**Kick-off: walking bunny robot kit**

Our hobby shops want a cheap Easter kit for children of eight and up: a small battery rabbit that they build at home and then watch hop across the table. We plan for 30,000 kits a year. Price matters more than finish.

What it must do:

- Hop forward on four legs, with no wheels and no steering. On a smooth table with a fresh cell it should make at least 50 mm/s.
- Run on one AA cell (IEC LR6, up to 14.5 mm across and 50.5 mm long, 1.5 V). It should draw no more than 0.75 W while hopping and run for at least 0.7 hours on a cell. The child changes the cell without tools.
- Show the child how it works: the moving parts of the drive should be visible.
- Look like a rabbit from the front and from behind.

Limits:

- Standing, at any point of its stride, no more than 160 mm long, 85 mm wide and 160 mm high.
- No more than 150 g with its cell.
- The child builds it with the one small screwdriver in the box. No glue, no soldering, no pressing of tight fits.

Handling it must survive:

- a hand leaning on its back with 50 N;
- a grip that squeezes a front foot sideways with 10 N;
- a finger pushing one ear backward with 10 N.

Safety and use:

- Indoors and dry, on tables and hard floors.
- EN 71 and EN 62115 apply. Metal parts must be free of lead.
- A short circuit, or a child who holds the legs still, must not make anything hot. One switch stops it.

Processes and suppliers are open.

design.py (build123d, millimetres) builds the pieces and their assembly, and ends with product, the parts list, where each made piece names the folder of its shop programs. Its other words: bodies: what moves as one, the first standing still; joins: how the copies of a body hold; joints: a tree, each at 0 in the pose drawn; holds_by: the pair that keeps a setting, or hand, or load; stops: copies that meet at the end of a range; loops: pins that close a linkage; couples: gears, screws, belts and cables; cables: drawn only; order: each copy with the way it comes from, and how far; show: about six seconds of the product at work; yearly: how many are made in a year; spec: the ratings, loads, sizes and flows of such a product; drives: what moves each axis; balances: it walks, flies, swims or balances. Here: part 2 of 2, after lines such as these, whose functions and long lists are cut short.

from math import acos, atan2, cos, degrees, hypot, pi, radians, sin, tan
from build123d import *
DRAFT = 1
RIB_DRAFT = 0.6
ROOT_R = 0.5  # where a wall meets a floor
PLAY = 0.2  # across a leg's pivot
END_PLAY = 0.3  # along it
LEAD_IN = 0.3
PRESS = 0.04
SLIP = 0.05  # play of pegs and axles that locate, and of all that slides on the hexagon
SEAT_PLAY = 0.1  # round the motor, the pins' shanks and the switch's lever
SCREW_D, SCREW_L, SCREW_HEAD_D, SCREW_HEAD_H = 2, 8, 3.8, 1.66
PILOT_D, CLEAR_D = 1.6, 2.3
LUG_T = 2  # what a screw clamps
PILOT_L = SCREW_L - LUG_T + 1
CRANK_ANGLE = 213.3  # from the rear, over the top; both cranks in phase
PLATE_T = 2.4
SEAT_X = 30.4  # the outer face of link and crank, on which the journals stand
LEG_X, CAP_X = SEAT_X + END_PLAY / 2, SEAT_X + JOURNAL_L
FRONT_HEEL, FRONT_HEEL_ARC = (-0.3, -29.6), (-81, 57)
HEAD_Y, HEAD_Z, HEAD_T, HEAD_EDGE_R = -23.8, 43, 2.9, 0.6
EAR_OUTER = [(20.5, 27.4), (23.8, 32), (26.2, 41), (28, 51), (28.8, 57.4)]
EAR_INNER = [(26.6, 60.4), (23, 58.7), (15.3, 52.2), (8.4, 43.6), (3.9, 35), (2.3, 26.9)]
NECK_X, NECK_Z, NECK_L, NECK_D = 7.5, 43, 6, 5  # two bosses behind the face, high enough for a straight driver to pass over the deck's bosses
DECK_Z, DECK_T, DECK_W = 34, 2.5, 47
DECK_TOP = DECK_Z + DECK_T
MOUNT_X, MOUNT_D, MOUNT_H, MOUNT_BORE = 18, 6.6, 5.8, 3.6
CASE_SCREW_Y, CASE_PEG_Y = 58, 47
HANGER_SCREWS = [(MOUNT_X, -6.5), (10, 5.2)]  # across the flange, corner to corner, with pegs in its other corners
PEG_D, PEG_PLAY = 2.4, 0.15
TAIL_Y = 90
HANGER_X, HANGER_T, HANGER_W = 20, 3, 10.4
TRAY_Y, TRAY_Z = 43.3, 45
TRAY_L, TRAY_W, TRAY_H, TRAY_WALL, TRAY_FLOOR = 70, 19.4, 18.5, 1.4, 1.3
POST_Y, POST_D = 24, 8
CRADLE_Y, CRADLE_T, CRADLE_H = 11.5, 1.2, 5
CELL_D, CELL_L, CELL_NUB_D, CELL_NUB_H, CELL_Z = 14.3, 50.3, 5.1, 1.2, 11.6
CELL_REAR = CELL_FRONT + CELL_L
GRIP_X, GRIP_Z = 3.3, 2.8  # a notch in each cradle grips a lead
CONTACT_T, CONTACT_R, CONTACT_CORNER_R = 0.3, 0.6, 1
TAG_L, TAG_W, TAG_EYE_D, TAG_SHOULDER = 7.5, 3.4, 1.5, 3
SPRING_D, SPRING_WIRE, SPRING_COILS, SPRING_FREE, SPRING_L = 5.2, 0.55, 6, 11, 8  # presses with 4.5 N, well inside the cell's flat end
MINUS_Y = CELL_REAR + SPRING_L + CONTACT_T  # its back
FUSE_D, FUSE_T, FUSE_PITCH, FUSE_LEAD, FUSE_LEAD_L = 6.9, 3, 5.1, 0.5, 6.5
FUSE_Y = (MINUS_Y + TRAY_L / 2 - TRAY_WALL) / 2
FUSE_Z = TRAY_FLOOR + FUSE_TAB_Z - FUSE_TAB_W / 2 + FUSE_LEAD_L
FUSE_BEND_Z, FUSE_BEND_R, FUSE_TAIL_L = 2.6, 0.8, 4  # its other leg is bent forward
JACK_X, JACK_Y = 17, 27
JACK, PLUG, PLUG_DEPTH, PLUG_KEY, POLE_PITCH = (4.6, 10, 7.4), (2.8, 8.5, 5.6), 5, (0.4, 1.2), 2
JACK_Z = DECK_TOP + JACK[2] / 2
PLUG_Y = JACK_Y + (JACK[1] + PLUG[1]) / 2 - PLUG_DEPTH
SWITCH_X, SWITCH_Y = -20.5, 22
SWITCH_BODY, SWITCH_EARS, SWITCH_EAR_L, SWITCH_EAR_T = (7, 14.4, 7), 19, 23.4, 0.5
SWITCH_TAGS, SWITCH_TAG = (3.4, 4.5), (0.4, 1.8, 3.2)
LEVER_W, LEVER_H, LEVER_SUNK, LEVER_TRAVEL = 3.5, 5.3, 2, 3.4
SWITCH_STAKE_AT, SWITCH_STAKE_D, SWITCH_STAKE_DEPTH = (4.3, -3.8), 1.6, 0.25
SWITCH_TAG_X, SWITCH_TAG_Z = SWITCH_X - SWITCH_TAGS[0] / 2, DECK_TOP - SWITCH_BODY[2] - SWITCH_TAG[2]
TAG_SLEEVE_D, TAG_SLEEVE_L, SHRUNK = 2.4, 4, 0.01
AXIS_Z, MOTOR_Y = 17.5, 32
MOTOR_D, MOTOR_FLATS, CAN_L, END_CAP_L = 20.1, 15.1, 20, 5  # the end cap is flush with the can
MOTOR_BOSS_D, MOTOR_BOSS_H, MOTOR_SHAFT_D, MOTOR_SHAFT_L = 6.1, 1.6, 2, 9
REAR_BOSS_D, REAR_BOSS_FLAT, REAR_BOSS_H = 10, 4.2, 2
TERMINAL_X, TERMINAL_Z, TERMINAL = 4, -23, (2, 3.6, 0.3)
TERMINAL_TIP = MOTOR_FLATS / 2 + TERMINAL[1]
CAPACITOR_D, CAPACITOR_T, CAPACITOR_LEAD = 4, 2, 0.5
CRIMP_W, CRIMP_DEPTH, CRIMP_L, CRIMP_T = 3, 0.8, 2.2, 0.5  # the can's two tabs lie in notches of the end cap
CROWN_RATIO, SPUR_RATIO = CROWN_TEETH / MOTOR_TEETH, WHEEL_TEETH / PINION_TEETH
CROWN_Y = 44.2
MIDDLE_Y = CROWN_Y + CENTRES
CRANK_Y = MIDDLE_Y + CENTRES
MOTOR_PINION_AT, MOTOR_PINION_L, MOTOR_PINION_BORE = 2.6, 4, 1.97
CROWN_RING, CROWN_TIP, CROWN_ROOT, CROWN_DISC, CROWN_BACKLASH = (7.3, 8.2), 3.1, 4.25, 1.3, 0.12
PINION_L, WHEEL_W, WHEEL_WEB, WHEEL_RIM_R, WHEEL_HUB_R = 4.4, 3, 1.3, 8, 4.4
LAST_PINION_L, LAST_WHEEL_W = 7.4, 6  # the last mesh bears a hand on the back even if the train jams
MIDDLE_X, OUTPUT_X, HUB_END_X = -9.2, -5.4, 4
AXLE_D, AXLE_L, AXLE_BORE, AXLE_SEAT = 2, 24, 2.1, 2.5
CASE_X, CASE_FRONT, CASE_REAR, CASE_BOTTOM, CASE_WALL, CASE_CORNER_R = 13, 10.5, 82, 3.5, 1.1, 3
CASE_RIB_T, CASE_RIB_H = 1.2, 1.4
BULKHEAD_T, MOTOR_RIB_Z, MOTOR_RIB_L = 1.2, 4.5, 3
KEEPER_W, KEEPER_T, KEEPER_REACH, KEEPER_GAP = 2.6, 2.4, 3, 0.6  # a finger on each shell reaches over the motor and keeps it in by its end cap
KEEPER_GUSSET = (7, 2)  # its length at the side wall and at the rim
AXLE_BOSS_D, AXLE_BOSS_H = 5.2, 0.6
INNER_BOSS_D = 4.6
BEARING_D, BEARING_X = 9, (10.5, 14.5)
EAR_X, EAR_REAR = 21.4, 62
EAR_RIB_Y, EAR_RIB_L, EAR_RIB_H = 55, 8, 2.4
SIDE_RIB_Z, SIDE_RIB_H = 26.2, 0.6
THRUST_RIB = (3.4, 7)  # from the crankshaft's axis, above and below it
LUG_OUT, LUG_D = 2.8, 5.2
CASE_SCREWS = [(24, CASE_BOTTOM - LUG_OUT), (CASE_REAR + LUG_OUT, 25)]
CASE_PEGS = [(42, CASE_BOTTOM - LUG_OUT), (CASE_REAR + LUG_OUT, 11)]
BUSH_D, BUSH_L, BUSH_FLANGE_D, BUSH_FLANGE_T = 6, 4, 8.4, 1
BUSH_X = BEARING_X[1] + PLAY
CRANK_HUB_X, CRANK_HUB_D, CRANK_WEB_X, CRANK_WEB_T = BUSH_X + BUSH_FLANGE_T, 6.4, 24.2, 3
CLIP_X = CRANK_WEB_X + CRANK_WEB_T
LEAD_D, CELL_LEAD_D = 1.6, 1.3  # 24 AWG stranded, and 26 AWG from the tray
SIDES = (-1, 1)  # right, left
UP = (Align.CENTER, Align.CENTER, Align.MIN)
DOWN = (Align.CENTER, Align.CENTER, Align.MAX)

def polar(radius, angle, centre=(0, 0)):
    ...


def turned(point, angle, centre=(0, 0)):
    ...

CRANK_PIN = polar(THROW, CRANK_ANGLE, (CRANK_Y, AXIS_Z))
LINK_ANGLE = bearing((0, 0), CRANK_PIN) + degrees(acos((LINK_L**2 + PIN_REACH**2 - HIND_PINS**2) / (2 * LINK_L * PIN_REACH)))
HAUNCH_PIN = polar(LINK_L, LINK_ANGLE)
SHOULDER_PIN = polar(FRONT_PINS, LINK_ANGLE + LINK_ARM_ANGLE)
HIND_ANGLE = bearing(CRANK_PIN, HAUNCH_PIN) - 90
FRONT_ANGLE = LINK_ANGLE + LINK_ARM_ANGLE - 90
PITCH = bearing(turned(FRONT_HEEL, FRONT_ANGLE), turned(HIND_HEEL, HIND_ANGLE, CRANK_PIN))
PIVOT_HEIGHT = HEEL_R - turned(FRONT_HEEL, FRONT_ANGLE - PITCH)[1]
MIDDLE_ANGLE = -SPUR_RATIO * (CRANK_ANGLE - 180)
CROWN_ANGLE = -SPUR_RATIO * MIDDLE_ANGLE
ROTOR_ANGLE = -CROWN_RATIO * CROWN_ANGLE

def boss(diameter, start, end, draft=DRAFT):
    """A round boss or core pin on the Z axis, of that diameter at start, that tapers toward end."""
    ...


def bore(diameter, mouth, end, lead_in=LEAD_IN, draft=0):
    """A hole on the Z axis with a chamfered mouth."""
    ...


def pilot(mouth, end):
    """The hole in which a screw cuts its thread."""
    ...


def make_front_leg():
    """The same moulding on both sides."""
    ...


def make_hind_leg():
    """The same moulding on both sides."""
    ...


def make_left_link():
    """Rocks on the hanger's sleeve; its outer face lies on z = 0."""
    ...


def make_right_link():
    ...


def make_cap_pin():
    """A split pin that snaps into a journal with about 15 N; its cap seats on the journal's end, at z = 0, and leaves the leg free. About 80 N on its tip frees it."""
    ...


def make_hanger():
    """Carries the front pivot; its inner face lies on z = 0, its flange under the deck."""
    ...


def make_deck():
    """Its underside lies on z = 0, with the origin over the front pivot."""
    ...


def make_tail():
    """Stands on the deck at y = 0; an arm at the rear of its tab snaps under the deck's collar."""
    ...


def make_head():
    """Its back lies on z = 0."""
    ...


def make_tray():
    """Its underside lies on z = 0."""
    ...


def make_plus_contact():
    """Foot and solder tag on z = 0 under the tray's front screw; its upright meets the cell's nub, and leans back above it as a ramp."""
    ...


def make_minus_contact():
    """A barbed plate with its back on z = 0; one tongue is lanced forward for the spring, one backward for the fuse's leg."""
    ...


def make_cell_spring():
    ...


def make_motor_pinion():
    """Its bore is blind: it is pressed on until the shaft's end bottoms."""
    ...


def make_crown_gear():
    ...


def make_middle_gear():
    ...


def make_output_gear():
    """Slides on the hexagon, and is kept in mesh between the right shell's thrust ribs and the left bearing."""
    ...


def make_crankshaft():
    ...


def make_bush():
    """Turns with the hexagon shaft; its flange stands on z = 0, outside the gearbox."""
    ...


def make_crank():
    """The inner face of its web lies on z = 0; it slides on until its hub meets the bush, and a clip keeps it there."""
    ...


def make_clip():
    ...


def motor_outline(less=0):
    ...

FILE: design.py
def gearbox_shell(crown_end, middle_end):
    """Half of the gearbox, open on z = 0, with x along the deck and y up; the inner bosses reach in to those heights, beside the gears' hubs."""
    floor = CASE_X - CASE_WALL
    length, middle = CASE_REAR - CASE_FRONT, (CASE_FRONT + CASE_REAR) / 2
    height = DECK_Z - CASE_BOTTOM
    with BuildPart(mode=Mode.PRIVATE) as shell:
        with BuildSketch():
            with Locations((middle, DECK_Z)):
                RectangleRounded(length, 2 * height, CASE_CORNER_R)
        extrude(amount=CASE_X, taper=DRAFT)
        fillet(shell.edges().group_by(Axis.Z)[-1], CASE_WALL + ROOT_R)
        with BuildSketch(Plane.XY.offset(CASE_X)):  # outer rib
            with Locations((CROWN_Y, DECK_Z)):
                Rectangle(CASE_RIB_T, 2 * (height - CASE_CORNER_R))
        extrude(amount=CASE_RIB_H, taper=DRAFT)
        with BuildSketch(Plane.XY.offset(CASE_X)):  # rib along the motor
            with Locations((MOTOR_Y, SIDE_RIB_Z)):
                Rectangle(CAN_L - CASE_WALL, CASE_RIB_T, align=(Align.MAX, Align.CENTER))
        extrude(amount=SIDE_RIB_H, taper=DRAFT)
        with BuildSketch(Plane.XY.offset(CASE_X - CASE_WALL)):  # rib under the ear
            with Locations((EAR_RIB_Y, DECK_Z)):
                Rectangle(CASE_RIB_T, 2 * EAR_RIB_L)
        extrude(amount=CASE_WALL + EAR_RIB_H, taper=DRAFT)
        with BuildSketch(Plane.XY.offset(CASE_X)):  # ear under the deck
            with Locations(((CROWN_Y + EAR_REAR) / 2, DECK_Z)):
                Rectangle(EAR_REAR - CROWN_Y, 2 * LUG_T)
        extrude(amount=EAR_X - CASE_X, taper=RIB_DRAFT)
        split(bisect_by=Plane.XZ.offset(-DECK_Z), keep=Keep.TOP)
        with Locations(Location((CASE_SCREW_Y, DECK_Z, MOUNT_X), (90, 0, 0))):
            Cylinder(CLEAR_D / 2, LUG_T, align=UP, mode=Mode.SUBTRACT)
        with Locations(Location((CASE_PEG_Y, DECK_Z, MOUNT_X), (-90, 0, 0))):
            add(boss(PEG_D, 0, DECK_T + 1))
        with BuildSketch():
            with Locations((middle, DECK_Z - height / 2)):
                RectangleRounded(length - 2 * CASE_WALL, height - 2 * CASE_WALL, CASE_CORNER_R - CASE_WALL)
        extrude(amount=floor, taper=DRAFT, mode=Mode.SUBTRACT)
        fillet(shell.edges().filter_by_position(Axis.Z, floor - 0.01, floor + 0.01), ROOT_R)
        with BuildSketch(Plane.XY.offset(floor)):  # bulkhead between motor and gears
            with Locations((MOTOR_Y + BULKHEAD_T / 2, DECK_Z - height / 2)):
                Rectangle(BULKHEAD_T, height - CASE_WALL)
        extrude(amount=-floor, taper=RIB_DRAFT)
        with BuildSketch(Plane.XY.offset(floor)):  # ribs on the motor's flats
            with Locations(*[(MOTOR_Y - CAN_L / 2, AXIS_Z + side * MOTOR_RIB_Z) for side in SIDES]):
                Rectangle(MOTOR_RIB_L, CASE_RIB_T)
        extrude(amount=MOTOR_FLATS / 2 - floor, taper=DRAFT)
        with BuildSketch(Plane((CASE_FRONT - 1, AXIS_Z, 0), x_dir=(0, 1, 0), z_dir=(1, 0, 0))):
            add(motor_outline(-SEAT_PLAY))
        extrude(amount=MOTOR_Y - CAN_L - CASE_FRONT + 1, mode=Mode.SUBTRACT)
        with BuildSketch() as keeper:  # finger before the motor's end cap
            root, face, crest = CASE_FRONT + CASE_WALL / 2, MOTOR_Y - CAN_L - END_CAP_L - END_PLAY, AXIS_Z + MOTOR_D / 2
            front, tip, under = face - KEEPER_W, crest - KEEPER_REACH, crest + KEEPER_GAP
            Polygon((root, under), (root, DECK_Z - CASE_WALL / 2), (front, under + KEEPER_W), (front, tip), (face, tip), (face, under), align=None)
            fillet(keeper.vertices().filter_by_position(Axis.X, front, face), ROOT_R)
        extrude(amount=KEEPER_T, taper=DRAFT)
        for z, long, thick in zip((floor, 0), KEEPER_GUSSET, (CASE_RIB_T, CASE_RIB_T - 2 * floor * tan(radians(RIB_DRAFT)))):
            with BuildSketch(Plane.XY.offset(z)):  # gusset that ties the finger back to the side wall
                with Locations((root, under + CASE_RIB_T / 2)):
                    Rectangle(long, thick, align=(Align.MIN, Align.CENTER))
        loft()
        with Locations((MOTOR_Y, AXIS_Z)):
            Cylinder((MOTOR_BOSS_D + SEAT_PLAY) / 2, 4 * BULKHEAD_T, rotation=(0, 90, 0), mode=Mode.SUBTRACT)
        for y, end in ((CROWN_Y, crown_end), (MIDDLE_Y, middle_end)):
            with Locations((y, AXIS_Z)):
                add([boss(INNER_BOSS_D, floor, end), boss(AXLE_BOSS_D, CASE_X, CASE_X + AXLE_BOSS_H)])
                mouth = AXLE_D + SLIP + 2 * max(AXLE_L / 2 - AXLE_SEAT - end + PLAY, 0) * tan(radians(RIB_DRAFT))
                add([bore(mouth, end, AXLE_L / 2, PLAY, RIB_DRAFT), bore(AXLE_D + SLIP, end, AXLE_L / 2 + PLAY, PLAY)], mode=Mode.SUBTRACT)
        with Locations((CRANK_Y, AXIS_Z)):
            add([boss(BEARING_D, floor, BEARING_X[0]), boss(BEARING_D, CASE_X, BEARING_X[1])])
            add(bore(BUSH_D + PLAY, BEARING_X[1], BEARING_X[0]), mode=Mode.SUBTRACT)
    return shell.part


def case_lugs(places, thick):
    """Lugs on the rim of a shell, outside its wall."""
    with BuildPart(mode=Mode.PRIVATE) as lugs:
        for y, z in places:
            with BuildSketch():
                with Locations(Location((y, z), 90 if z < CASE_BOTTOM else 180)):
                    Circle(LUG_D / 2)
                    Rectangle(LUG_OUT + CASE_WALL / 2, LUG_D, align=(Align.MIN, Align.CENTER))
            extrude(amount=thick, taper=DRAFT)
    return lugs.part


def make_left_shell():
    with BuildPart() as shell:
        add(gearbox_shell(HUB_END_X + END_PLAY, MIDDLE_X + WHEEL_W + LAST_PINION_L + PLAY))
        add(case_lugs(CASE_SCREWS + CASE_PEGS, LUG_T))
        with Locations(*CASE_SCREWS):
            Cylinder(CLEAR_D / 2, LUG_T, align=UP, mode=Mode.SUBTRACT)
        with Locations(*CASE_PEGS):
            add(bore(PEG_D + SLIP, 0, LUG_T), mode=Mode.SUBTRACT)
    return shell.part


def make_right_shell():
    """The crown gear runs against its boss, where the tooth force pushes it, and meshes at full depth there."""
    floor = CASE_X - CASE_WALL
    with BuildPart() as shell:
        add(gearbox_shell(CROWN_ROOT + CROWN_DISC + PINION_L + SLIP, PLAY - MIDDLE_X))
        with BuildSketch(Plane.XY.offset(floor)):  # thrust ribs for the output gear
            with Locations((CRANK_Y, AXIS_Z)), GridLocations(0, sum(THRUST_RIB), 1, 2):
                Rectangle(CASE_RIB_T, THRUST_RIB[1] - THRUST_RIB[0])
        extrude(amount=PLAY - OUTPUT_X - floor, taper=RIB_DRAFT)
        add(case_lugs(CASE_SCREWS, PILOT_L))
        add(case_lugs(CASE_PEGS, LUG_T))
        with Locations(*CASE_SCREWS):
            add(pilot(0, PILOT_L), mode=Mode.SUBTRACT)
        with Locations(*CASE_PEGS):
            add(boss(PEG_D, 0, -LUG_T))
        mirror(about=Plane.XY, mode=Mode.REPLACE)
    return shell.part


def make_motor_can():
    with BuildPart() as can:
        extrude(motor_outline(), -CAN_L)
        fillet(can.faces().sort_by(Axis.Z)[-1].edges(), 0.9)
        Cylinder(MOTOR_BOSS_D / 2, MOTOR_BOSS_H, align=UP)
        with Locations((0, 0, -CAN_L)), GridLocations(MOTOR_D - 2 * CRIMP_DEPTH + CRIMP_T, 0, 2, 1):
            Box(CRIMP_T, CRIMP_W - PLAY, CRIMP_L, align=DOWN)
        Hole(MOTOR_SHAFT_D / 2 + 0.02)
    return can.part


def make_motor_end_cap():
    back = -CAN_L - END_CAP_L
    flat = MOTOR_FLATS / 2
    with BuildPart() as cap:
        with BuildSketch(Plane.XY.offset(-CAN_L)):
            add(motor_outline())
        extrude(amount=-END_CAP_L)
        fillet(cap.faces().sort_by(Axis.Z)[0].edges(), 0.4)
        with BuildSketch(Plane.XY.offset(back)):
            Circle(REAR_BOSS_D / 2)
            with Locations((0, -REAR_BOSS_FLAT)):
                Rectangle(REAR_BOSS_D, REAR_BOSS_D, align=(Align.CENTER, Align.MAX), mode=Mode.SUBTRACT)
        extrude(amount=-REAR_BOSS_H)
        fillet(cap.faces().sort_by(Axis.Z)[0].edges(), 0.6)
        Hole(MOTOR_SHAFT_D / 2 + 0.02)
        with Locations((0, 0, back - REAR_BOSS_H)):
            Cylinder(MOTOR_SHAFT_D / 2 + 0.3, 1, align=UP, mode=Mode.SUBTRACT)
        with Locations((0, 0, back)), GridLocations(MOTOR_D, 0, 2, 1):
            Box(2 * CRIMP_DEPTH, CRIMP_W, END_CAP_L, align=UP, mode=Mode.SUBTRACT)
        with Locations((0, -flat, back + 1.8)):  # panel over the brushes
            Box(11.5, 0.8, 2.4)
        with Locations((TERMINAL_X, flat, TERMINAL_Z), (-TERMINAL_X, flat, TERMINAL_Z)):
            Box(*TERMINAL, align=(Align.CENTER, Align.MIN, Align.MIN))
    return cap.part


def make_motor_shaft():
    with BuildPart() as shaft:
        with Locations((0, 0, MOTOR_SHAFT_L)):
            Cylinder(MOTOR_SHAFT_D / 2, MOTOR_SHAFT_L + CAN_L + END_CAP_L + REAR_BOSS_H - 0.6, align=DOWN)
        chamfer(shaft.edges().filter_by(GeomType.CIRCLE), 0.2)
    return shaft.part


def make_capacitor():
    with BuildPart() as capacitor:
        Cylinder(CAPACITOR_D / 2, CAPACITOR_T)
        fillet(capacitor.edges().filter_by(GeomType.CIRCLE), 0.8)
        Cylinder(CAPACITOR_LEAD / 2, 2 * TERMINAL_X + TERMINAL[0], rotation=(0, 90, 0))
    return capacitor.part


def make_fuse():
    """Its disc stands upright about the origin, with one leg straight down and the other bent forward."""
    bend = (FUSE_PITCH / 2, 0, FUSE_BEND_Z - FUSE_Z)
    with BuildPart() as fuse:
        Cylinder(FUSE_D / 2, FUSE_T, rotation=(90, 0, 0))
        fillet(fuse.edges().filter_by(GeomType.CIRCLE), 0.6)
        with Locations((-FUSE_PITCH / 2, 0)):
            Cylinder(FUSE_LEAD / 2, FUSE_LEAD_L, align=DOWN)
        with BuildLine():
            FilletPolyline((bend[0], 0, 0), bend, (bend[0], -FUSE_TAIL_L, bend[2]), radius=FUSE_BEND_R)
        with BuildSketch():
            with Locations(bend[:2]):
                Circle(FUSE_LEAD / 2)
        sweep()
    return fuse.part


def make_fuse_sleeve():
    """Shrunk over the fuse's bent leg and the lead that is soldered along it."""
    with BuildPart() as sleeve:
        Cylinder(TAG_SLEEVE_D / 2, TAG_SLEEVE_L, align=UP)
        Hole((FUSE_LEAD - SHRUNK) / 2)
        with Locations((0, 0, TAG_SLEEVE_L / 2)):
            Cylinder(CELL_LEAD_D / 2 + SEAT_PLAY, TAG_SLEEVE_L, align=UP, mode=Mode.SUBTRACT)
    return sleeve.part


def plug_outline(less=0):
    """A key on one side lets the plug in one way only."""
    with BuildSketch(mode=Mode.PRIVATE) as outline:
        Rectangle(PLUG[0] - less, PLUG[2] - less)
        with Locations(((PLUG[0] - less) / 2, 0)):
            Rectangle(2 * PLUG_KEY[0], PLUG_KEY[1])
    return outline.sketch


def make_jack():
    """Its mouth faces +Y."""
    with BuildPart() as jack:
        Box(*JACK)
        chamfer(jack.edges().filter_by(Axis.Y), SEAT_PLAY)
        with BuildSketch(Plane.XZ.offset(-JACK[1] / 2)):
            add(plug_outline(PRESS))
        extrude(amount=PLUG_DEPTH, mode=Mode.SUBTRACT)
        with BuildSketch(Plane.XZ.offset(JACK[1] / 2)):
            with GridLocations(0, POLE_PITCH, 1, 2):
                Circle(LEAD_D / 2)
        extrude(amount=-1, mode=Mode.SUBTRACT)
    return jack.part


def make_plug():
    """Its leads leave toward +Y."""
    with BuildPart() as plug:
        with BuildSketch(Plane.XZ):
            add(plug_outline())
        extrude(amount=PLUG[1] / 2, both=True)
        chamfer(plug.faces().sort_by(Axis.Y)[0].edges(), LEAD_IN)
        with BuildSketch(Plane.XZ.offset(-PLUG[1] / 2)):
            with GridLocations(0, POLE_PITCH, 1, 2):
                Circle(LEAD_D / 2)
        extrude(amount=1, mode=Mode.SUBTRACT)
    return plug.part


def make_switch_body():
    """Its ears lie on z = 0, its body hangs below."""
    with BuildPart() as switch:
        Box(*SWITCH_BODY, align=DOWN)
        with BuildSketch():
            Rectangle(*SWITCH_BODY[:2])
            RectangleRounded(SWITCH_BODY[0] - 1.6, SWITCH_EAR_L, 1.5)
            with Locations((0, SWITCH_EARS / 2), (0, -SWITCH_EARS / 2)):
                Circle(CLEAR_D / 2, mode=Mode.SUBTRACT)
        extrude(amount=SWITCH_EAR_T)
        with Locations((0, 0, -LEVER_SUNK)):
            Box(LEVER_W + SEAT_PLAY, LEVER_W + LEVER_TRAVEL, 2 * LEVER_SUNK, align=UP, mode=Mode.SUBTRACT)
        with Locations(*[Location((side * SWITCH_BODY[0] / 2, *SWITCH_STAKE_AT), (0, -90 * side, 0)) for side in SIDES]):
            add(boss(SWITCH_STAKE_D, 0, SWITCH_STAKE_DEPTH, 45), mode=Mode.SUBTRACT)
        with Locations((0, 0, -SWITCH_BODY[2])), GridLocations(*SWITCH_TAGS, 2, 3):
            Box(*SWITCH_TAG, align=DOWN)
    return switch.part


def make_switch_lever():
    with BuildPart() as lever:
        Box(LEVER_W, LEVER_W, LEVER_SUNK + SWITCH_EAR_T + LEVER_H, align=UP)
        chamfer(lever.edges().group_by(Axis.Z)[-1], LEAD_IN)
    return lever.part


def make_tag_sleeve():
    """Shrunk over a soldered tag, whose tip lies on z = 0."""
    with BuildPart() as sleeve:
        Cylinder(TAG_SLEEVE_D / 2, TAG_SLEEVE_L)
        Box(SWITCH_TAG[0], SWITCH_TAG[1] - SHRUNK, SWITCH_TAG[2], align=UP, mode=Mode.SUBTRACT)
        Cylinder(LEAD_D / 2 + SEAT_PLAY, TAG_SLEEVE_L, align=DOWN, mode=Mode.SUBTRACT)
    return sleeve.part


def make_cell():
    with BuildPart() as cell:
        Cylinder(CELL_D / 2, CELL_L - CELL_NUB_H, align=UP)
        fillet(cell.edges().filter_by(GeomType.CIRCLE), 0.5)
        Cylinder(CELL_NUB_D / 2, CELL_L, align=UP)
    return cell.part


def make_axle():
    with BuildPart() as axle:
        Cylinder(AXLE_D / 2, AXLE_L, align=UP)
        chamfer(axle.edges().filter_by(GeomType.CIRCLE), 0.2)
    return axle.part


def make_screw():
    with BuildPart() as screw:
        with BuildSketch(Plane.XZ):
            with BuildLine():
                Polyline((SCREW_HEAD_D / 2, 0.9), (SCREW_HEAD_D / 2, 0), (SCREW_D / 2, 0), (SCREW_D / 2, 1.6 - SCREW_L), (0.2, -SCREW_L), (0, -SCREW_L), (0, SCREW_HEAD_H), (1.1, SCREW_HEAD_H))
                TangentArc((1.1, SCREW_HEAD_H), (SCREW_HEAD_D / 2, 0.9), tangent=(1, 0))
            make_face()
        revolve(axis=Axis.Z)
        with Locations((0, 0, SCREW_HEAD_H)):  # cross recess
            Box(2, 0.5, 1, align=DOWN, mode=Mode.SUBTRACT)
            Box(0.5, 2, 1, align=DOWN, mode=Mode.SUBTRACT)
    return screw.part


CHASSIS = Location((0, 0, PIVOT_HEIGHT), (-PITCH, 0, 0))
MOTOR = CHASSIS * Plane((0, MOTOR_Y, AXIS_Z), x_dir=(0, 0, 1), z_dir=(0, 1, 0)).location
TRAY = CHASSIS * Pos(0, TRAY_Y, TRAY_Z)
SWITCH = CHASSIS * Pos(SWITCH_X, SWITCH_Y, DECK_TOP)


def across(x, place=(0, 0), angle=0, side=1):
    """Places a piece whose z axis runs across the rabbit, turned by angle; side -1 turns it over about its own x axis."""
    return CHASSIS * Pos(x, *place) * Plane.YZ.location * Rot(0, 0, angle) * Rot(90 - 90 * side, 0, 0)


def at(x, y, z):
    return list((CHASSIS * Pos(x, y, z)).position)


def way(x, y, z):
    return [x, *turned((y, z), -PITCH)]


if __name__ == "__main__":
    front_leg, hind_leg, cap_pin, hanger, crank, bush = make_front_leg(), make_hind_leg(), make_cap_pin(), make_hanger(), make_crank(), make_bush()
    sleeve, axle, clip, screw = make_tag_sleeve(), make_axle(), make_clip(), make_screw()
    shaft = (CRANK_Y, AXIS_Z)
    assembly = Compound(children=[
        CHASSIS * Pos(0, 0, DECK_Z) * make_deck(),  # Deck-1
        CHASSIS * Location((0, HEAD_Y, HEAD_Z), (90, 0, 0)) * make_head(),  # Head-1
        across(0, (TAIL_Y, DECK_TOP)) * make_tail(),  # Tail-1
        *[across(side * HANGER_X) * Rot(0, 90 - 90 * side, 0) * hanger for side in SIDES],  # Hanger
        TRAY * make_tray(),  # Cell tray-1
        TRAY * Location((0, -POST_Y, TRAY_FLOOR), (0, 0, 180)) * make_plus_contact(),  # Plus contact-1
        TRAY * Location((0, MINUS_Y, TRAY_FLOOR), (90, 0, 0)) * make_minus_contact(),  # Minus contact-1
        TRAY * Location((0, CELL_REAR + SPRING_L, CELL_Z), (90, 0, 0)) * make_cell_spring(),  # Cell spring-1
        TRAY * Pos(0, FUSE_Y, FUSE_Z) * make_fuse(),  # Fuse-1
        TRAY * Location((FUSE_PITCH / 2, FUSE_Y - FUSE_BEND_R, FUSE_BEND_Z), (90, 0, 0)) * make_fuse_sleeve(),  # Fuse sleeve-1
        CHASSIS * Pos(JACK_X, JACK_Y, JACK_Z) * make_jack(),  # Lead socket-1
        CHASSIS * Pos(JACK_X, PLUG_Y, JACK_Z) * make_plug(),  # Lead plug-1
        TRAY * Location((0, CELL_REAR, CELL_Z), (90, 0, 0)) * make_cell(),  # Cell-1
        SWITCH * make_switch_body(),  # Switch body-1
        SWITCH * Pos(0, -LEVER_TRAVEL / 2, -LEVER_SUNK) * make_switch_lever(),  # Switch lever-1
        *[CHASSIS * Pos(SWITCH_TAG_X, y, SWITCH_TAG_Z) * sleeve for y in (SWITCH_Y, SWITCH_Y - SWITCH_TAGS[1])],  # Tag sleeve
        across(0) * make_right_shell(),  # Right gearbox shell-1
        across(0) * make_left_shell(),  # Left gearbox shell-1
        MOTOR * make_motor_can(),  # Motor can-1
        MOTOR * make_motor_end_cap(),  # Motor end cap-1
        MOTOR * make_motor_shaft(),  # Motor shaft-1
        MOTOR * Pos(0, (MOTOR_FLATS + CAPACITOR_D) / 2 + PLAY, TERMINAL_Z - CAPACITOR_LEAD / 2) * make_capacitor(),  # Capacitor-1
        MOTOR * Location((0, 0, MOTOR_PINION_AT), (0, 0, ROTOR_ANGLE)) * make_motor_pinion(),  # Motor pinion-1
        *[across(-AXLE_L / 2, (y, AXIS_Z)) * axle for y in (CROWN_Y, MIDDLE_Y)],  # Gear axle
        across(-CROWN_ROOT, (CROWN_Y, AXIS_Z), CROWN_ANGLE) * make_crown_gear(),  # Crown gear-1
        across(MIDDLE_X, (MIDDLE_Y, AXIS_Z), MIDDLE_ANGLE) * make_middle_gear(),  # Middle gear-1
        across(OUTPUT_X, shaft, CRANK_ANGLE) * make_output_gear(),  # Output gear-1
        across(0, shaft, CRANK_ANGLE) * make_crankshaft(),  # Crankshaft-1
        *[across(side * BUSH_X, shaft, CRANK_ANGLE, side) * bush for side in SIDES],  # Bush
        *[across(side * CRANK_WEB_X, shaft, CRANK_ANGLE, side) * crank for side in SIDES],  # Crank
        *[across(side * CLIP_X, shaft, CRANK_ANGLE, side) * clip for side in SIDES],  # Crank clip
        across(-SEAT_X, angle=LINK_ANGLE) * make_right_link(),  # Right link-1
        across(SEAT_X, angle=LINK_ANGLE) * make_left_link(),  # Left link-1
        *[across(side * (LEG_X + PLATE_T / 2) - PLATE_T / 2, CRANK_PIN, HIND_ANGLE) * hind_leg for side in SIDES],  # Hind leg
        *[across(side * (LEG_X + PLATE_T / 2) - PLATE_T / 2, angle=FRONT_ANGLE) * front_leg for side in SIDES],  # Front leg
        *[across(side * CAP_X, pin, side=side) * cap_pin for pin in (CRANK_PIN, HAUNCH_PIN, SHOULDER_PIN, (0, 0)) for side in SIDES],  # Cap pin
        *[across(LUG_T, place) * screw for place in CASE_SCREWS],  # Screw
        *[CHASSIS * Location((side * x, y, DECK_Z - LUG_T), (180, 0, 0)) * screw for x, y in ((MOUNT_X, CASE_SCREW_Y), *HANGER_SCREWS) for side in SIDES],  # Screw
        *[SWITCH * Pos(0, end * SWITCH_EARS / 2, SWITCH_EAR_T) * screw for end in SIDES],  # Screw
        *[CHASSIS * Location((side * NECK_X, HEAD_Y + NECK_L + LUG_T, NECK_Z), (-90, 0, 0)) * screw for side in SIDES],  # Screw
        *[TRAY * Pos(0, y, z) * screw for y, z in ((-POST_Y, TRAY_FLOOR + CONTACT_T), (POST_Y, TRAY_FLOOR))],  # Screw
    ])


def made(folder, material="ABS", finish="black plastic"):
    return {"folder": folder, "material": material, "finish": finish}


def lead(diameter, finish, *points):
    return {"d": diameter, "finish": finish, "through": [["chassis", at(*point), way(*heading)] for point, heading in points]}


POM = "acetal (POM)"
MOTOR_NAME = "FA-130 toy motor with side terminals and knurled shaft end, 1.5 V, 8500 rpm, 2.5 mN m at stall"
SWITCH_NAME = "slide switch DPDT with ears 19 apart, 3 A"
SLEEVE_NAME = "clear heat-shrink sleeve 2.4 x 4"
ACROSS = [1, 0, 0]
MOTOR_TAG_X, MOTOR_TAG_Y = TERMINAL_TIP - 0.6, MOTOR_Y + TERMINAL_Z
JACK_TAIL, PLUG_TAIL = JACK_Y - JACK[1] / 2, PLUG_Y + PLUG[1] / 2
PLUS_POLE, MINUS_POLE = JACK_Z + POLE_PITCH / 2, JACK_Z - POLE_PITCH / 2
GRIPPED_Z = TRAY_Z + GRIP_Z + CELL_LEAD_D / 2

product = {
    "name": "Walking bunny robot kit (toy)",
    "yearly": 30000,
    "pieces": {
        "Deck": made("deck"),
        "Head": made("head", finish="#3a3436 plastic"),
        "Tail": made("tail"),
        "Hanger": made("hanger"),
        "Cell tray": made("cell_tray"),
        "Front leg": made("front_leg"),
        "Hind leg": made("hind_leg"),
        "Right link": made("right_link"),
        "Left link": made("left_link"),
        "Cap pin": made("cap_pin", POM),
        "Crank": made("crank", POM),
        "Bush": made("bush", POM, "white plastic"),
        "Right gearbox shell": made("right_shell", finish="clear"),  # both shells in the transparent grade, MABS
        "Left gearbox shell": made("left_shell", finish="clear"),
        "Motor pinion": made("motor_pinion", "PA6", "white plastic"),
        "Crown gear": made("crown_gear", POM, "white plastic"),
        "Middle gear": made("middle_gear", POM, "#b8454a plastic"),
        "Output gear": made("output_gear", POM, "white plastic"),
        "Crankshaft": made("crankshaft", "mild steel S235", "zinc steel"),  # bright drawn and free of lead, as a toy must be
        "Plus contact": made("plus_contact", "brass C260", "nickel"),
        "Minus contact": made("minus_contact", "brass C260", "nickel"),
        "Cell spring": made("cell_spring", "spring steel", "nickel"),
        "Motor can": {"bought": MOTOR_NAME, "material": "steel", "finish": "zinc steel", "grams": 14.6},
        "Motor end cap": {"bought": MOTOR_NAME, "material": "PA6", "finish": "#ddd3a8 plastic", "grams": 1.4},
        "Motor shaft": {"bought": MOTOR_NAME, "material": "steel", "finish": "steel", "grams": 0.9},
        "Capacitor": {"bought": "ceramic capacitor 100 nF 50 V", "material": "ceramic", "finish": "#c8862a plastic", "grams": 0.1},
        "Fuse": {"bought": "resettable PTC fuse 16 V, holds 0.5 A, trips at 1 A, 0.25 ohm", "material": "epoxy", "finish": "#c8a22a plastic", "grams": 0.3},
        "Fuse sleeve": {"bought": SLEEVE_NAME, "material": "PVC", "finish": "clear", "grams": 0.02},
        "Lead socket": {"bought": "wire-to-wire connector socket, 2 poles, 2 mm pitch, keyed, 2 A", "material": "PA6", "finish": "black plastic", "grams": 0.3},
        "Lead plug": {"bought": "wire-to-wire connector plug, 2 poles, 2 mm pitch, keyed, 2 A", "material": "PA6", "finish": "black plastic", "grams": 0.15},
        "Switch body": {"bought": SWITCH_NAME, "material": "steel", "finish": "blackened steel", "grams": 2},
        "Switch lever": {"bought": SWITCH_NAME, "material": "pom", "finish": "black plastic", "grams": 0.2},
        "Tag sleeve": {"bought": SLEEVE_NAME, "material": "PVC", "finish": "clear", "grams": 0.02},
        "Cell": {"bought": "CELL AA", "finish": "#d6d23a plastic", "grams": 23},
        "Gear axle": {"bought": "ISO2338 2x24"},
        "Crank clip": {"bought": "DIN6799 1.9"},
        "Screw": {"bought": "TAPPING 2x8", "finish": "zinc steel"},
    },
    "bodies": {
        "chassis": ["Deck-1"],
        "crank": ["Crankshaft-1", "Output gear-1", "Bush-1", "Bush-2", "Crank-1", "Crank-2", "Crank clip-1", "Crank clip-2", "Cap pin-1", "Cap pin-2"],
        "middle gear": ["Middle gear-1"],
        "crown gear": ["Crown gear-1"],
        "rotor": ["Motor shaft-1", "Motor pinion-1"],
        "right hind leg": ["Hind leg-1"],
        "left hind leg": ["Hind leg-2"],
        "right link": ["Right link-1", "Cap pin-3", "Cap pin-5"],
        "left link": ["Left link-1", "Cap pin-4", "Cap pin-6"],
        "right front leg": ["Front leg-1"],
        "left front leg": ["Front leg-2"],
        "switch lever": ["Switch lever-1"],
    },
    "joins": [
        ["Motor pinion-1", "Motor shaft-1", "press"],  # on the knurl, 2.15 over its crests, which is drawn plain
        ["Tail-1", "Deck-1", "snap"],
        *[[f"Cap pin-{k}", seat, "snap"] for k, seat in enumerate(["Crank-1", "Crank-2", *["Right link-1", "Left link-1"] * 2, "Hanger-1", "Hanger-2"], 1)],
        ["Capacitor-1", "Motor end cap-1", "solder"],
        *[[f"Tag sleeve-{k}", "Switch body-1", "press"] for k in (1, 2)],  # shrunk on
        ["Fuse sleeve-1", "Fuse-1", "press"],  # shrunk on
        *[[copy, "Minus contact-1", "solder"] for copy in ("Cell spring-1", "Fuse-1")],
        ["Minus contact-1", "Cell tray-1", "snap"],
        ["Cell-1", "Cell tray-1", "snap"],
        ["Lead socket-1", "Deck-1", "snap"],
        ["Lead plug-1", "Lead socket-1", "press"],  # held by its contacts and friction lock
    ],
    "joints": [
        {"name": "crank", "type": "hinge", "on": "chassis", "moves": "crank", "at": at(0, CRANK_Y, AXIS_Z), "axis": ACROSS},
        {"name": "middle gear", "type": "hinge", "on": "chassis", "moves": "middle gear", "at": at(0, MIDDLE_Y, AXIS_Z), "axis": ACROSS},
        {"name": "crown gear", "type": "hinge", "on": "chassis", "moves": "crown gear", "at": at(0, CROWN_Y, AXIS_Z), "axis": ACROSS},
        {"name": "rotor", "type": "hinge", "on": "chassis", "moves": "rotor", "at": at(0, MOTOR_Y, AXIS_Z), "axis": way(0, 1, 0)},
        *[joint for side, name in zip(SIDES, ("right", "left")) for joint in (
            {"name": f"{name} hip", "type": "hinge", "on": "crank", "moves": f"{name} hind leg", "at": at(side * (LEG_X + PLATE_T / 2), *CRANK_PIN), "axis": ACROSS},
            {"name": f"{name} link", "type": "hinge", "on": "chassis", "moves": f"{name} link", "at": at(side * (SEAT_X - PLATE_T / 2), 0, 0), "axis": ACROSS},
            {"name": f"{name} shoulder", "type": "hinge", "on": "chassis", "moves": f"{name} front leg", "at": at(side * (LEG_X + PLATE_T / 2), 0, 0), "axis": ACROSS})],
        {"name": "switch", "type": "slide", "on": "chassis", "moves": "switch lever", "at": at(SWITCH_X, SWITCH_Y, DECK_TOP), "axis": way(0, 1, 0), "range": [0, LEVER_TRAVEL],
         "holds_by": ["Switch lever-1", "Switch body-1"]},
    ],
    "stops": [{"joint": "switch", "at": end, "between": ["Switch lever-1", "Switch body-1"]} for end in (0, LEVER_TRAVEL)],
    "loops": [{"between": [f"{name} link", f"{name} {leg} leg"], "at": at(side * (LEG_X + PLATE_T / 2), *pin), "axis": ACROSS}
              for side, name in zip(SIDES, ("right", "left")) for leg, pin in (("hind", HAUNCH_PIN), ("front", SHOULDER_PIN))],
    "couples": [
        {"follows": "middle gear", "drive": "crank", "ratio": -SPUR_RATIO, "between": ["Middle gear-1", "Output gear-1"]},
        {"follows": "crown gear", "drive": "middle gear", "ratio": -SPUR_RATIO, "between": ["Crown gear-1", "Middle gear-1"]},
        {"follows": "rotor", "drive": "crown gear", "ratio": -CROWN_RATIO, "between": ["Motor pinion-1", "Crown gear-1"]},
    ],
    # The motor's 0.5 mN m at best efficiency and 6800 rpm loaded, through 34.3:1 at 70%. The peak is what the 1.25 A of a fresh cell give at stall.
    "drives": [{"joint": "crank", "by": ["Motor can-1", "Motor shaft-1"], "rated": 0.012, "peak": 0.032, "speed": 1190, "brake": False}],
    "balances": True,

    # One rail: the AA cell, 1.5 V, 0.35 A mean while it hops. There is no board, sensor or brake.
    # The loop is 1.2 ohm: motor 0.68, fuse 0.25, cell 0.15, spring 0.08, leads, plug and switch 0.05. The fuse lies on the minus contact, ahead of every lead.
    # A short draws 3 A and trips it. A stall draws its trip current of 1 A or more down to a cell of about 1.2 V; below that the motor takes under 0.7 W and warms by about 35 K.
    # Tray's loom: red from the plus contact and black from the fuse to the plug. Motor's loom: red from the socket to the switch's middle tag,
    # orange from its front tag to the motor, black from the motor to the socket. Both are soldered on the bench, so the builder needs no iron.
    # The switch is the stop: lever forward runs, lever back cuts the motor. 100 nF lies across the brushes.
    "cables": [
        lead(CELL_LEAD_D, "#c0281e plastic",
             ((0, TRAY_Y - POST_Y + TAG_L - TAG_EYE_D, TRAY_Z + TRAY_FLOOR + CONTACT_T + CELL_LEAD_D / 2), (1, 0.8, 0.7)), ((GRIP_X, TRAY_Y - CRADLE_Y, GRIPPED_Z), (-0.05, 1, 0)),
             ((5.3, 40, 46), (0.55, 1, -0.9)), ((11.9, 42.5, 42.6), (1, -0.2, -0.2)), ((JACK_X, PLUG_TAIL, PLUS_POLE), (0, -1, 0))),
        lead(CELL_LEAD_D, "black plastic",
             ((FUSE_PITCH / 2, TRAY_Y + FUSE_Y - FUSE_TAIL_L, TRAY_Z + FUSE_BEND_Z), (0, -1, 0)), ((GRIP_X, 63, 47.8), (0, -1, 0.05)), ((GRIP_X, TRAY_Y + CRADLE_Y, GRIPPED_Z), (0.05, -1, 0)),
             ((5.2, 48, 45.6), (0.5, -1, -0.9)), ((11.5, 43.5, 39.7), (1, -0.6, -0.35)), ((JACK_X, PLUG_TAIL, MINUS_POLE), (0, -1, 0))),
        lead(LEAD_D, "#c0281e plastic",
             ((SWITCH_TAG_X, SWITCH_Y, SWITCH_TAG_Z), (0, 0, -1)), ((-21.3, 27.3, 14), (0.15, 0.2, -1)), ((-18.5, 20, 4.8), (0.25, -1, -0.2)),
             ((-12, 6.5, 4.2), (1, -0.25, 0)), ((-1, 8, 5.3), (1, 0.15, 0.25)), ((9.5, 8.8, 9.5), (1, 0, 0.8)), ((17.6, 10, 22), (0.25, 0.15, 1)),
             ((18.2, 13, 35.2), (0, 0.35, 1)), ((JACK_X, JACK_TAIL, PLUS_POLE), (0, 1, 0))),
        lead(LEAD_D, "#e8640f plastic",
             ((SWITCH_TAG_X, SWITCH_Y - SWITCH_TAGS[1], SWITCH_TAG_Z), (0, 0, -1)), ((-20, 12.8, 15.7), (0.3, -0.55, -0.8)), ((-13.4, 4.6, 9.3), (1, -0.35, -0.35)),
             ((-3.5, 3.8, 7.2), (1, 0, 0)), ((5, 4.8, 9.4), (1, 0.3, 0.55)), ((MOTOR_TAG_X, MOTOR_TAG_Y - LEAD_D / 2, AXIS_Z - TERMINAL_X), (0.7, 0.6, 0.8))),
        lead(LEAD_D, "black plastic",
             ((JACK_X, JACK_TAIL, MINUS_POLE), (0, -1, 0)), ((16, 15.7, 35), (-0.25, -0.45, -1)), ((15, 11.5, 25.6), (-0.35, -0.6, -1)),
             ((MOTOR_TAG_X, MOTOR_TAG_Y - LEAD_D / 2, AXIS_Z + TERMINAL_X), (-1, -0.25, -0.3))),
    ],
    "order": [
        {"put": ["Deck-1"]},
        {"put": ["Hanger-1", "Hanger-2"], "from": way(0, 0, -1), "travel": 40},
        {"put": ["Screw-5", "Screw-6", "Screw-7", "Screw-8"], "from": way(0, 0, -1), "travel": 45},
        {"group": "gearbox", "steps": [
            {"put": ["Right gearbox shell-1"]},
            {"put": ["Gear axle-1", "Gear axle-2"], "from": ACROSS, "travel": 20},
            {"put": ["Middle gear-1"], "from": ACROSS, "travel": 25},
            {"put": ["Crown gear-1"], "from": ACROSS, "travel": 25},
            {"put": ["Output gear-1"], "from": ACROSS, "travel": 25},
            {"put": ["Crankshaft-1"], "from": [-1, 0, 0], "travel": 45},
            {"put": ["Bush-1"], "from": [-1, 0, 0], "travel": 20},
            {"group": "motor", "steps": [
                {"put": ["Motor can-1", "Motor end cap-1", "Motor shaft-1"]},
                {"put": ["Motor pinion-1"], "from": way(0, 1, 0), "travel": 12},
                {"put": ["Capacitor-1"], "from": way(0, -1, 0), "travel": 10}]},
            {"put": ["@motor"], "from": ACROSS, "travel": 40},
            {"put": ["Left gearbox shell-1"], "from": ACROSS, "travel": 32},
            {"put": ["Screw-1", "Screw-2"], "from": ACROSS, "travel": 30},
            {"put": ["Bush-2"], "from": ACROSS, "travel": 20},
            {"put": ["Crank-1"], "from": [-1, 0, 0], "travel": 20},
            {"put": ["Crank-2"], "from": ACROSS, "travel": 20},
            {"put": ["Crank clip-1", "Crank clip-2"], "from": way(0, *polar(-1, CRANK_ANGLE)), "travel": 8}]},
        {"put": ["@gearbox"], "from": way(0, 0, -1), "travel": 45},
        {"put": ["Screw-3", "Screw-4"], "from": way(0, 0, -1), "travel": 40},
        {"put": ["Lead socket-1"], "from": way(0, 0, 1), "travel": 12},
        {"group": "switch", "steps": [
            {"put": ["Switch body-1", "Switch lever-1"]},
            {"put": ["Tag sleeve-1", "Tag sleeve-2"], "from": way(0, 0, -1), "travel": 10}]},
        {"put": ["@switch"], "from": way(0, 0, 1), "travel": 25},
        {"put": ["Screw-9", "Screw-10"], "from": way(0, 0, 1), "travel": 20},
        {"put": ["Head-1"], "from": way(0, -1, 0), "travel": 20},
        {"put": ["Screw-11", "Screw-12"], "from": way(0, 1, 0), "travel": 15},
        {"put": ["Cell tray-1"], "from": way(0, 0, 1), "travel": 20},
        {"put": ["Plus contact-1"], "from": way(0, 0, 1), "travel": 25},
        {"put": ["Screw-13", "Screw-14"], "from": way(0, 0, 1), "travel": 28},
        {"group": "minus end", "steps": [
            {"put": ["Minus contact-1"]},
            {"put": ["Cell spring-1"], "from": way(0, -1, 0), "travel": 8},
            {"put": ["Fuse-1"], "from": way(0, 1, 0), "travel": 10},
            {"put": ["Fuse sleeve-1"], "from": way(0, -1, 0), "travel": 8}]},
        {"put": ["@minus end"], "from": way(0, 0, 1), "travel": 22},
        {"put": ["Lead plug-1"], "from": way(0, 1, 0), "travel": 8},
        {"put": ["Tail-1"], "from": way(0, 0, 1), "travel": 20},
        *[step for k, side, link in ((1, -1, "Right link-1"), (2, 1, "Left link-1")) for step in (
            {"put": [link], "from": [side, 0, 0], "travel": 15},
            {"put": [f"Hind leg-{k}", f"Front leg-{k}"], "from": [side, 0, 0], "travel": 15},
            {"put": [f"Cap pin-{k + n}" for n in (0, 2, 4, 6)], "from": [side, 0, 0], "travel": 15})],
        {"put": ["Cell-1"], "from": way(0, 0, 1), "travel": 25},
    ],
    # The motor is wired so that the crank pins go rearward over the top: the hind feet come under the body, it rears, and they kick it forward.
    "show": [{"move": {"crank": -1440}, "seconds": 5, "steady": True}, {"move": {"switch": LEVER_TRAVEL}, "seconds": 0.6}],
    "spec": {"grams": 108, "volts": 1.5, "watts": 0.75, "run_hours": 0.7, "use": "toy",
             "loads": [{"on": "Cell tray-1", "newtons": 50, "way": [0, 0, -1]},  # a hand that leans on its back
                       {"on": "Front leg-1", "newtons": 10, "way": ACROSS, "at": at(-LEG_X - PLATE_T, *FRONT_HEEL)},  # a grip that squeezes the front feet
                       {"on": "Head-1", "newtons": 10, "way": way(0, 1, 0), "at": at(EAR_INNER[1][0], HEAD_Y - HEAD_T, HEAD_Z + EAR_OUTER[3][1])}]},  # a finger on one ear
}
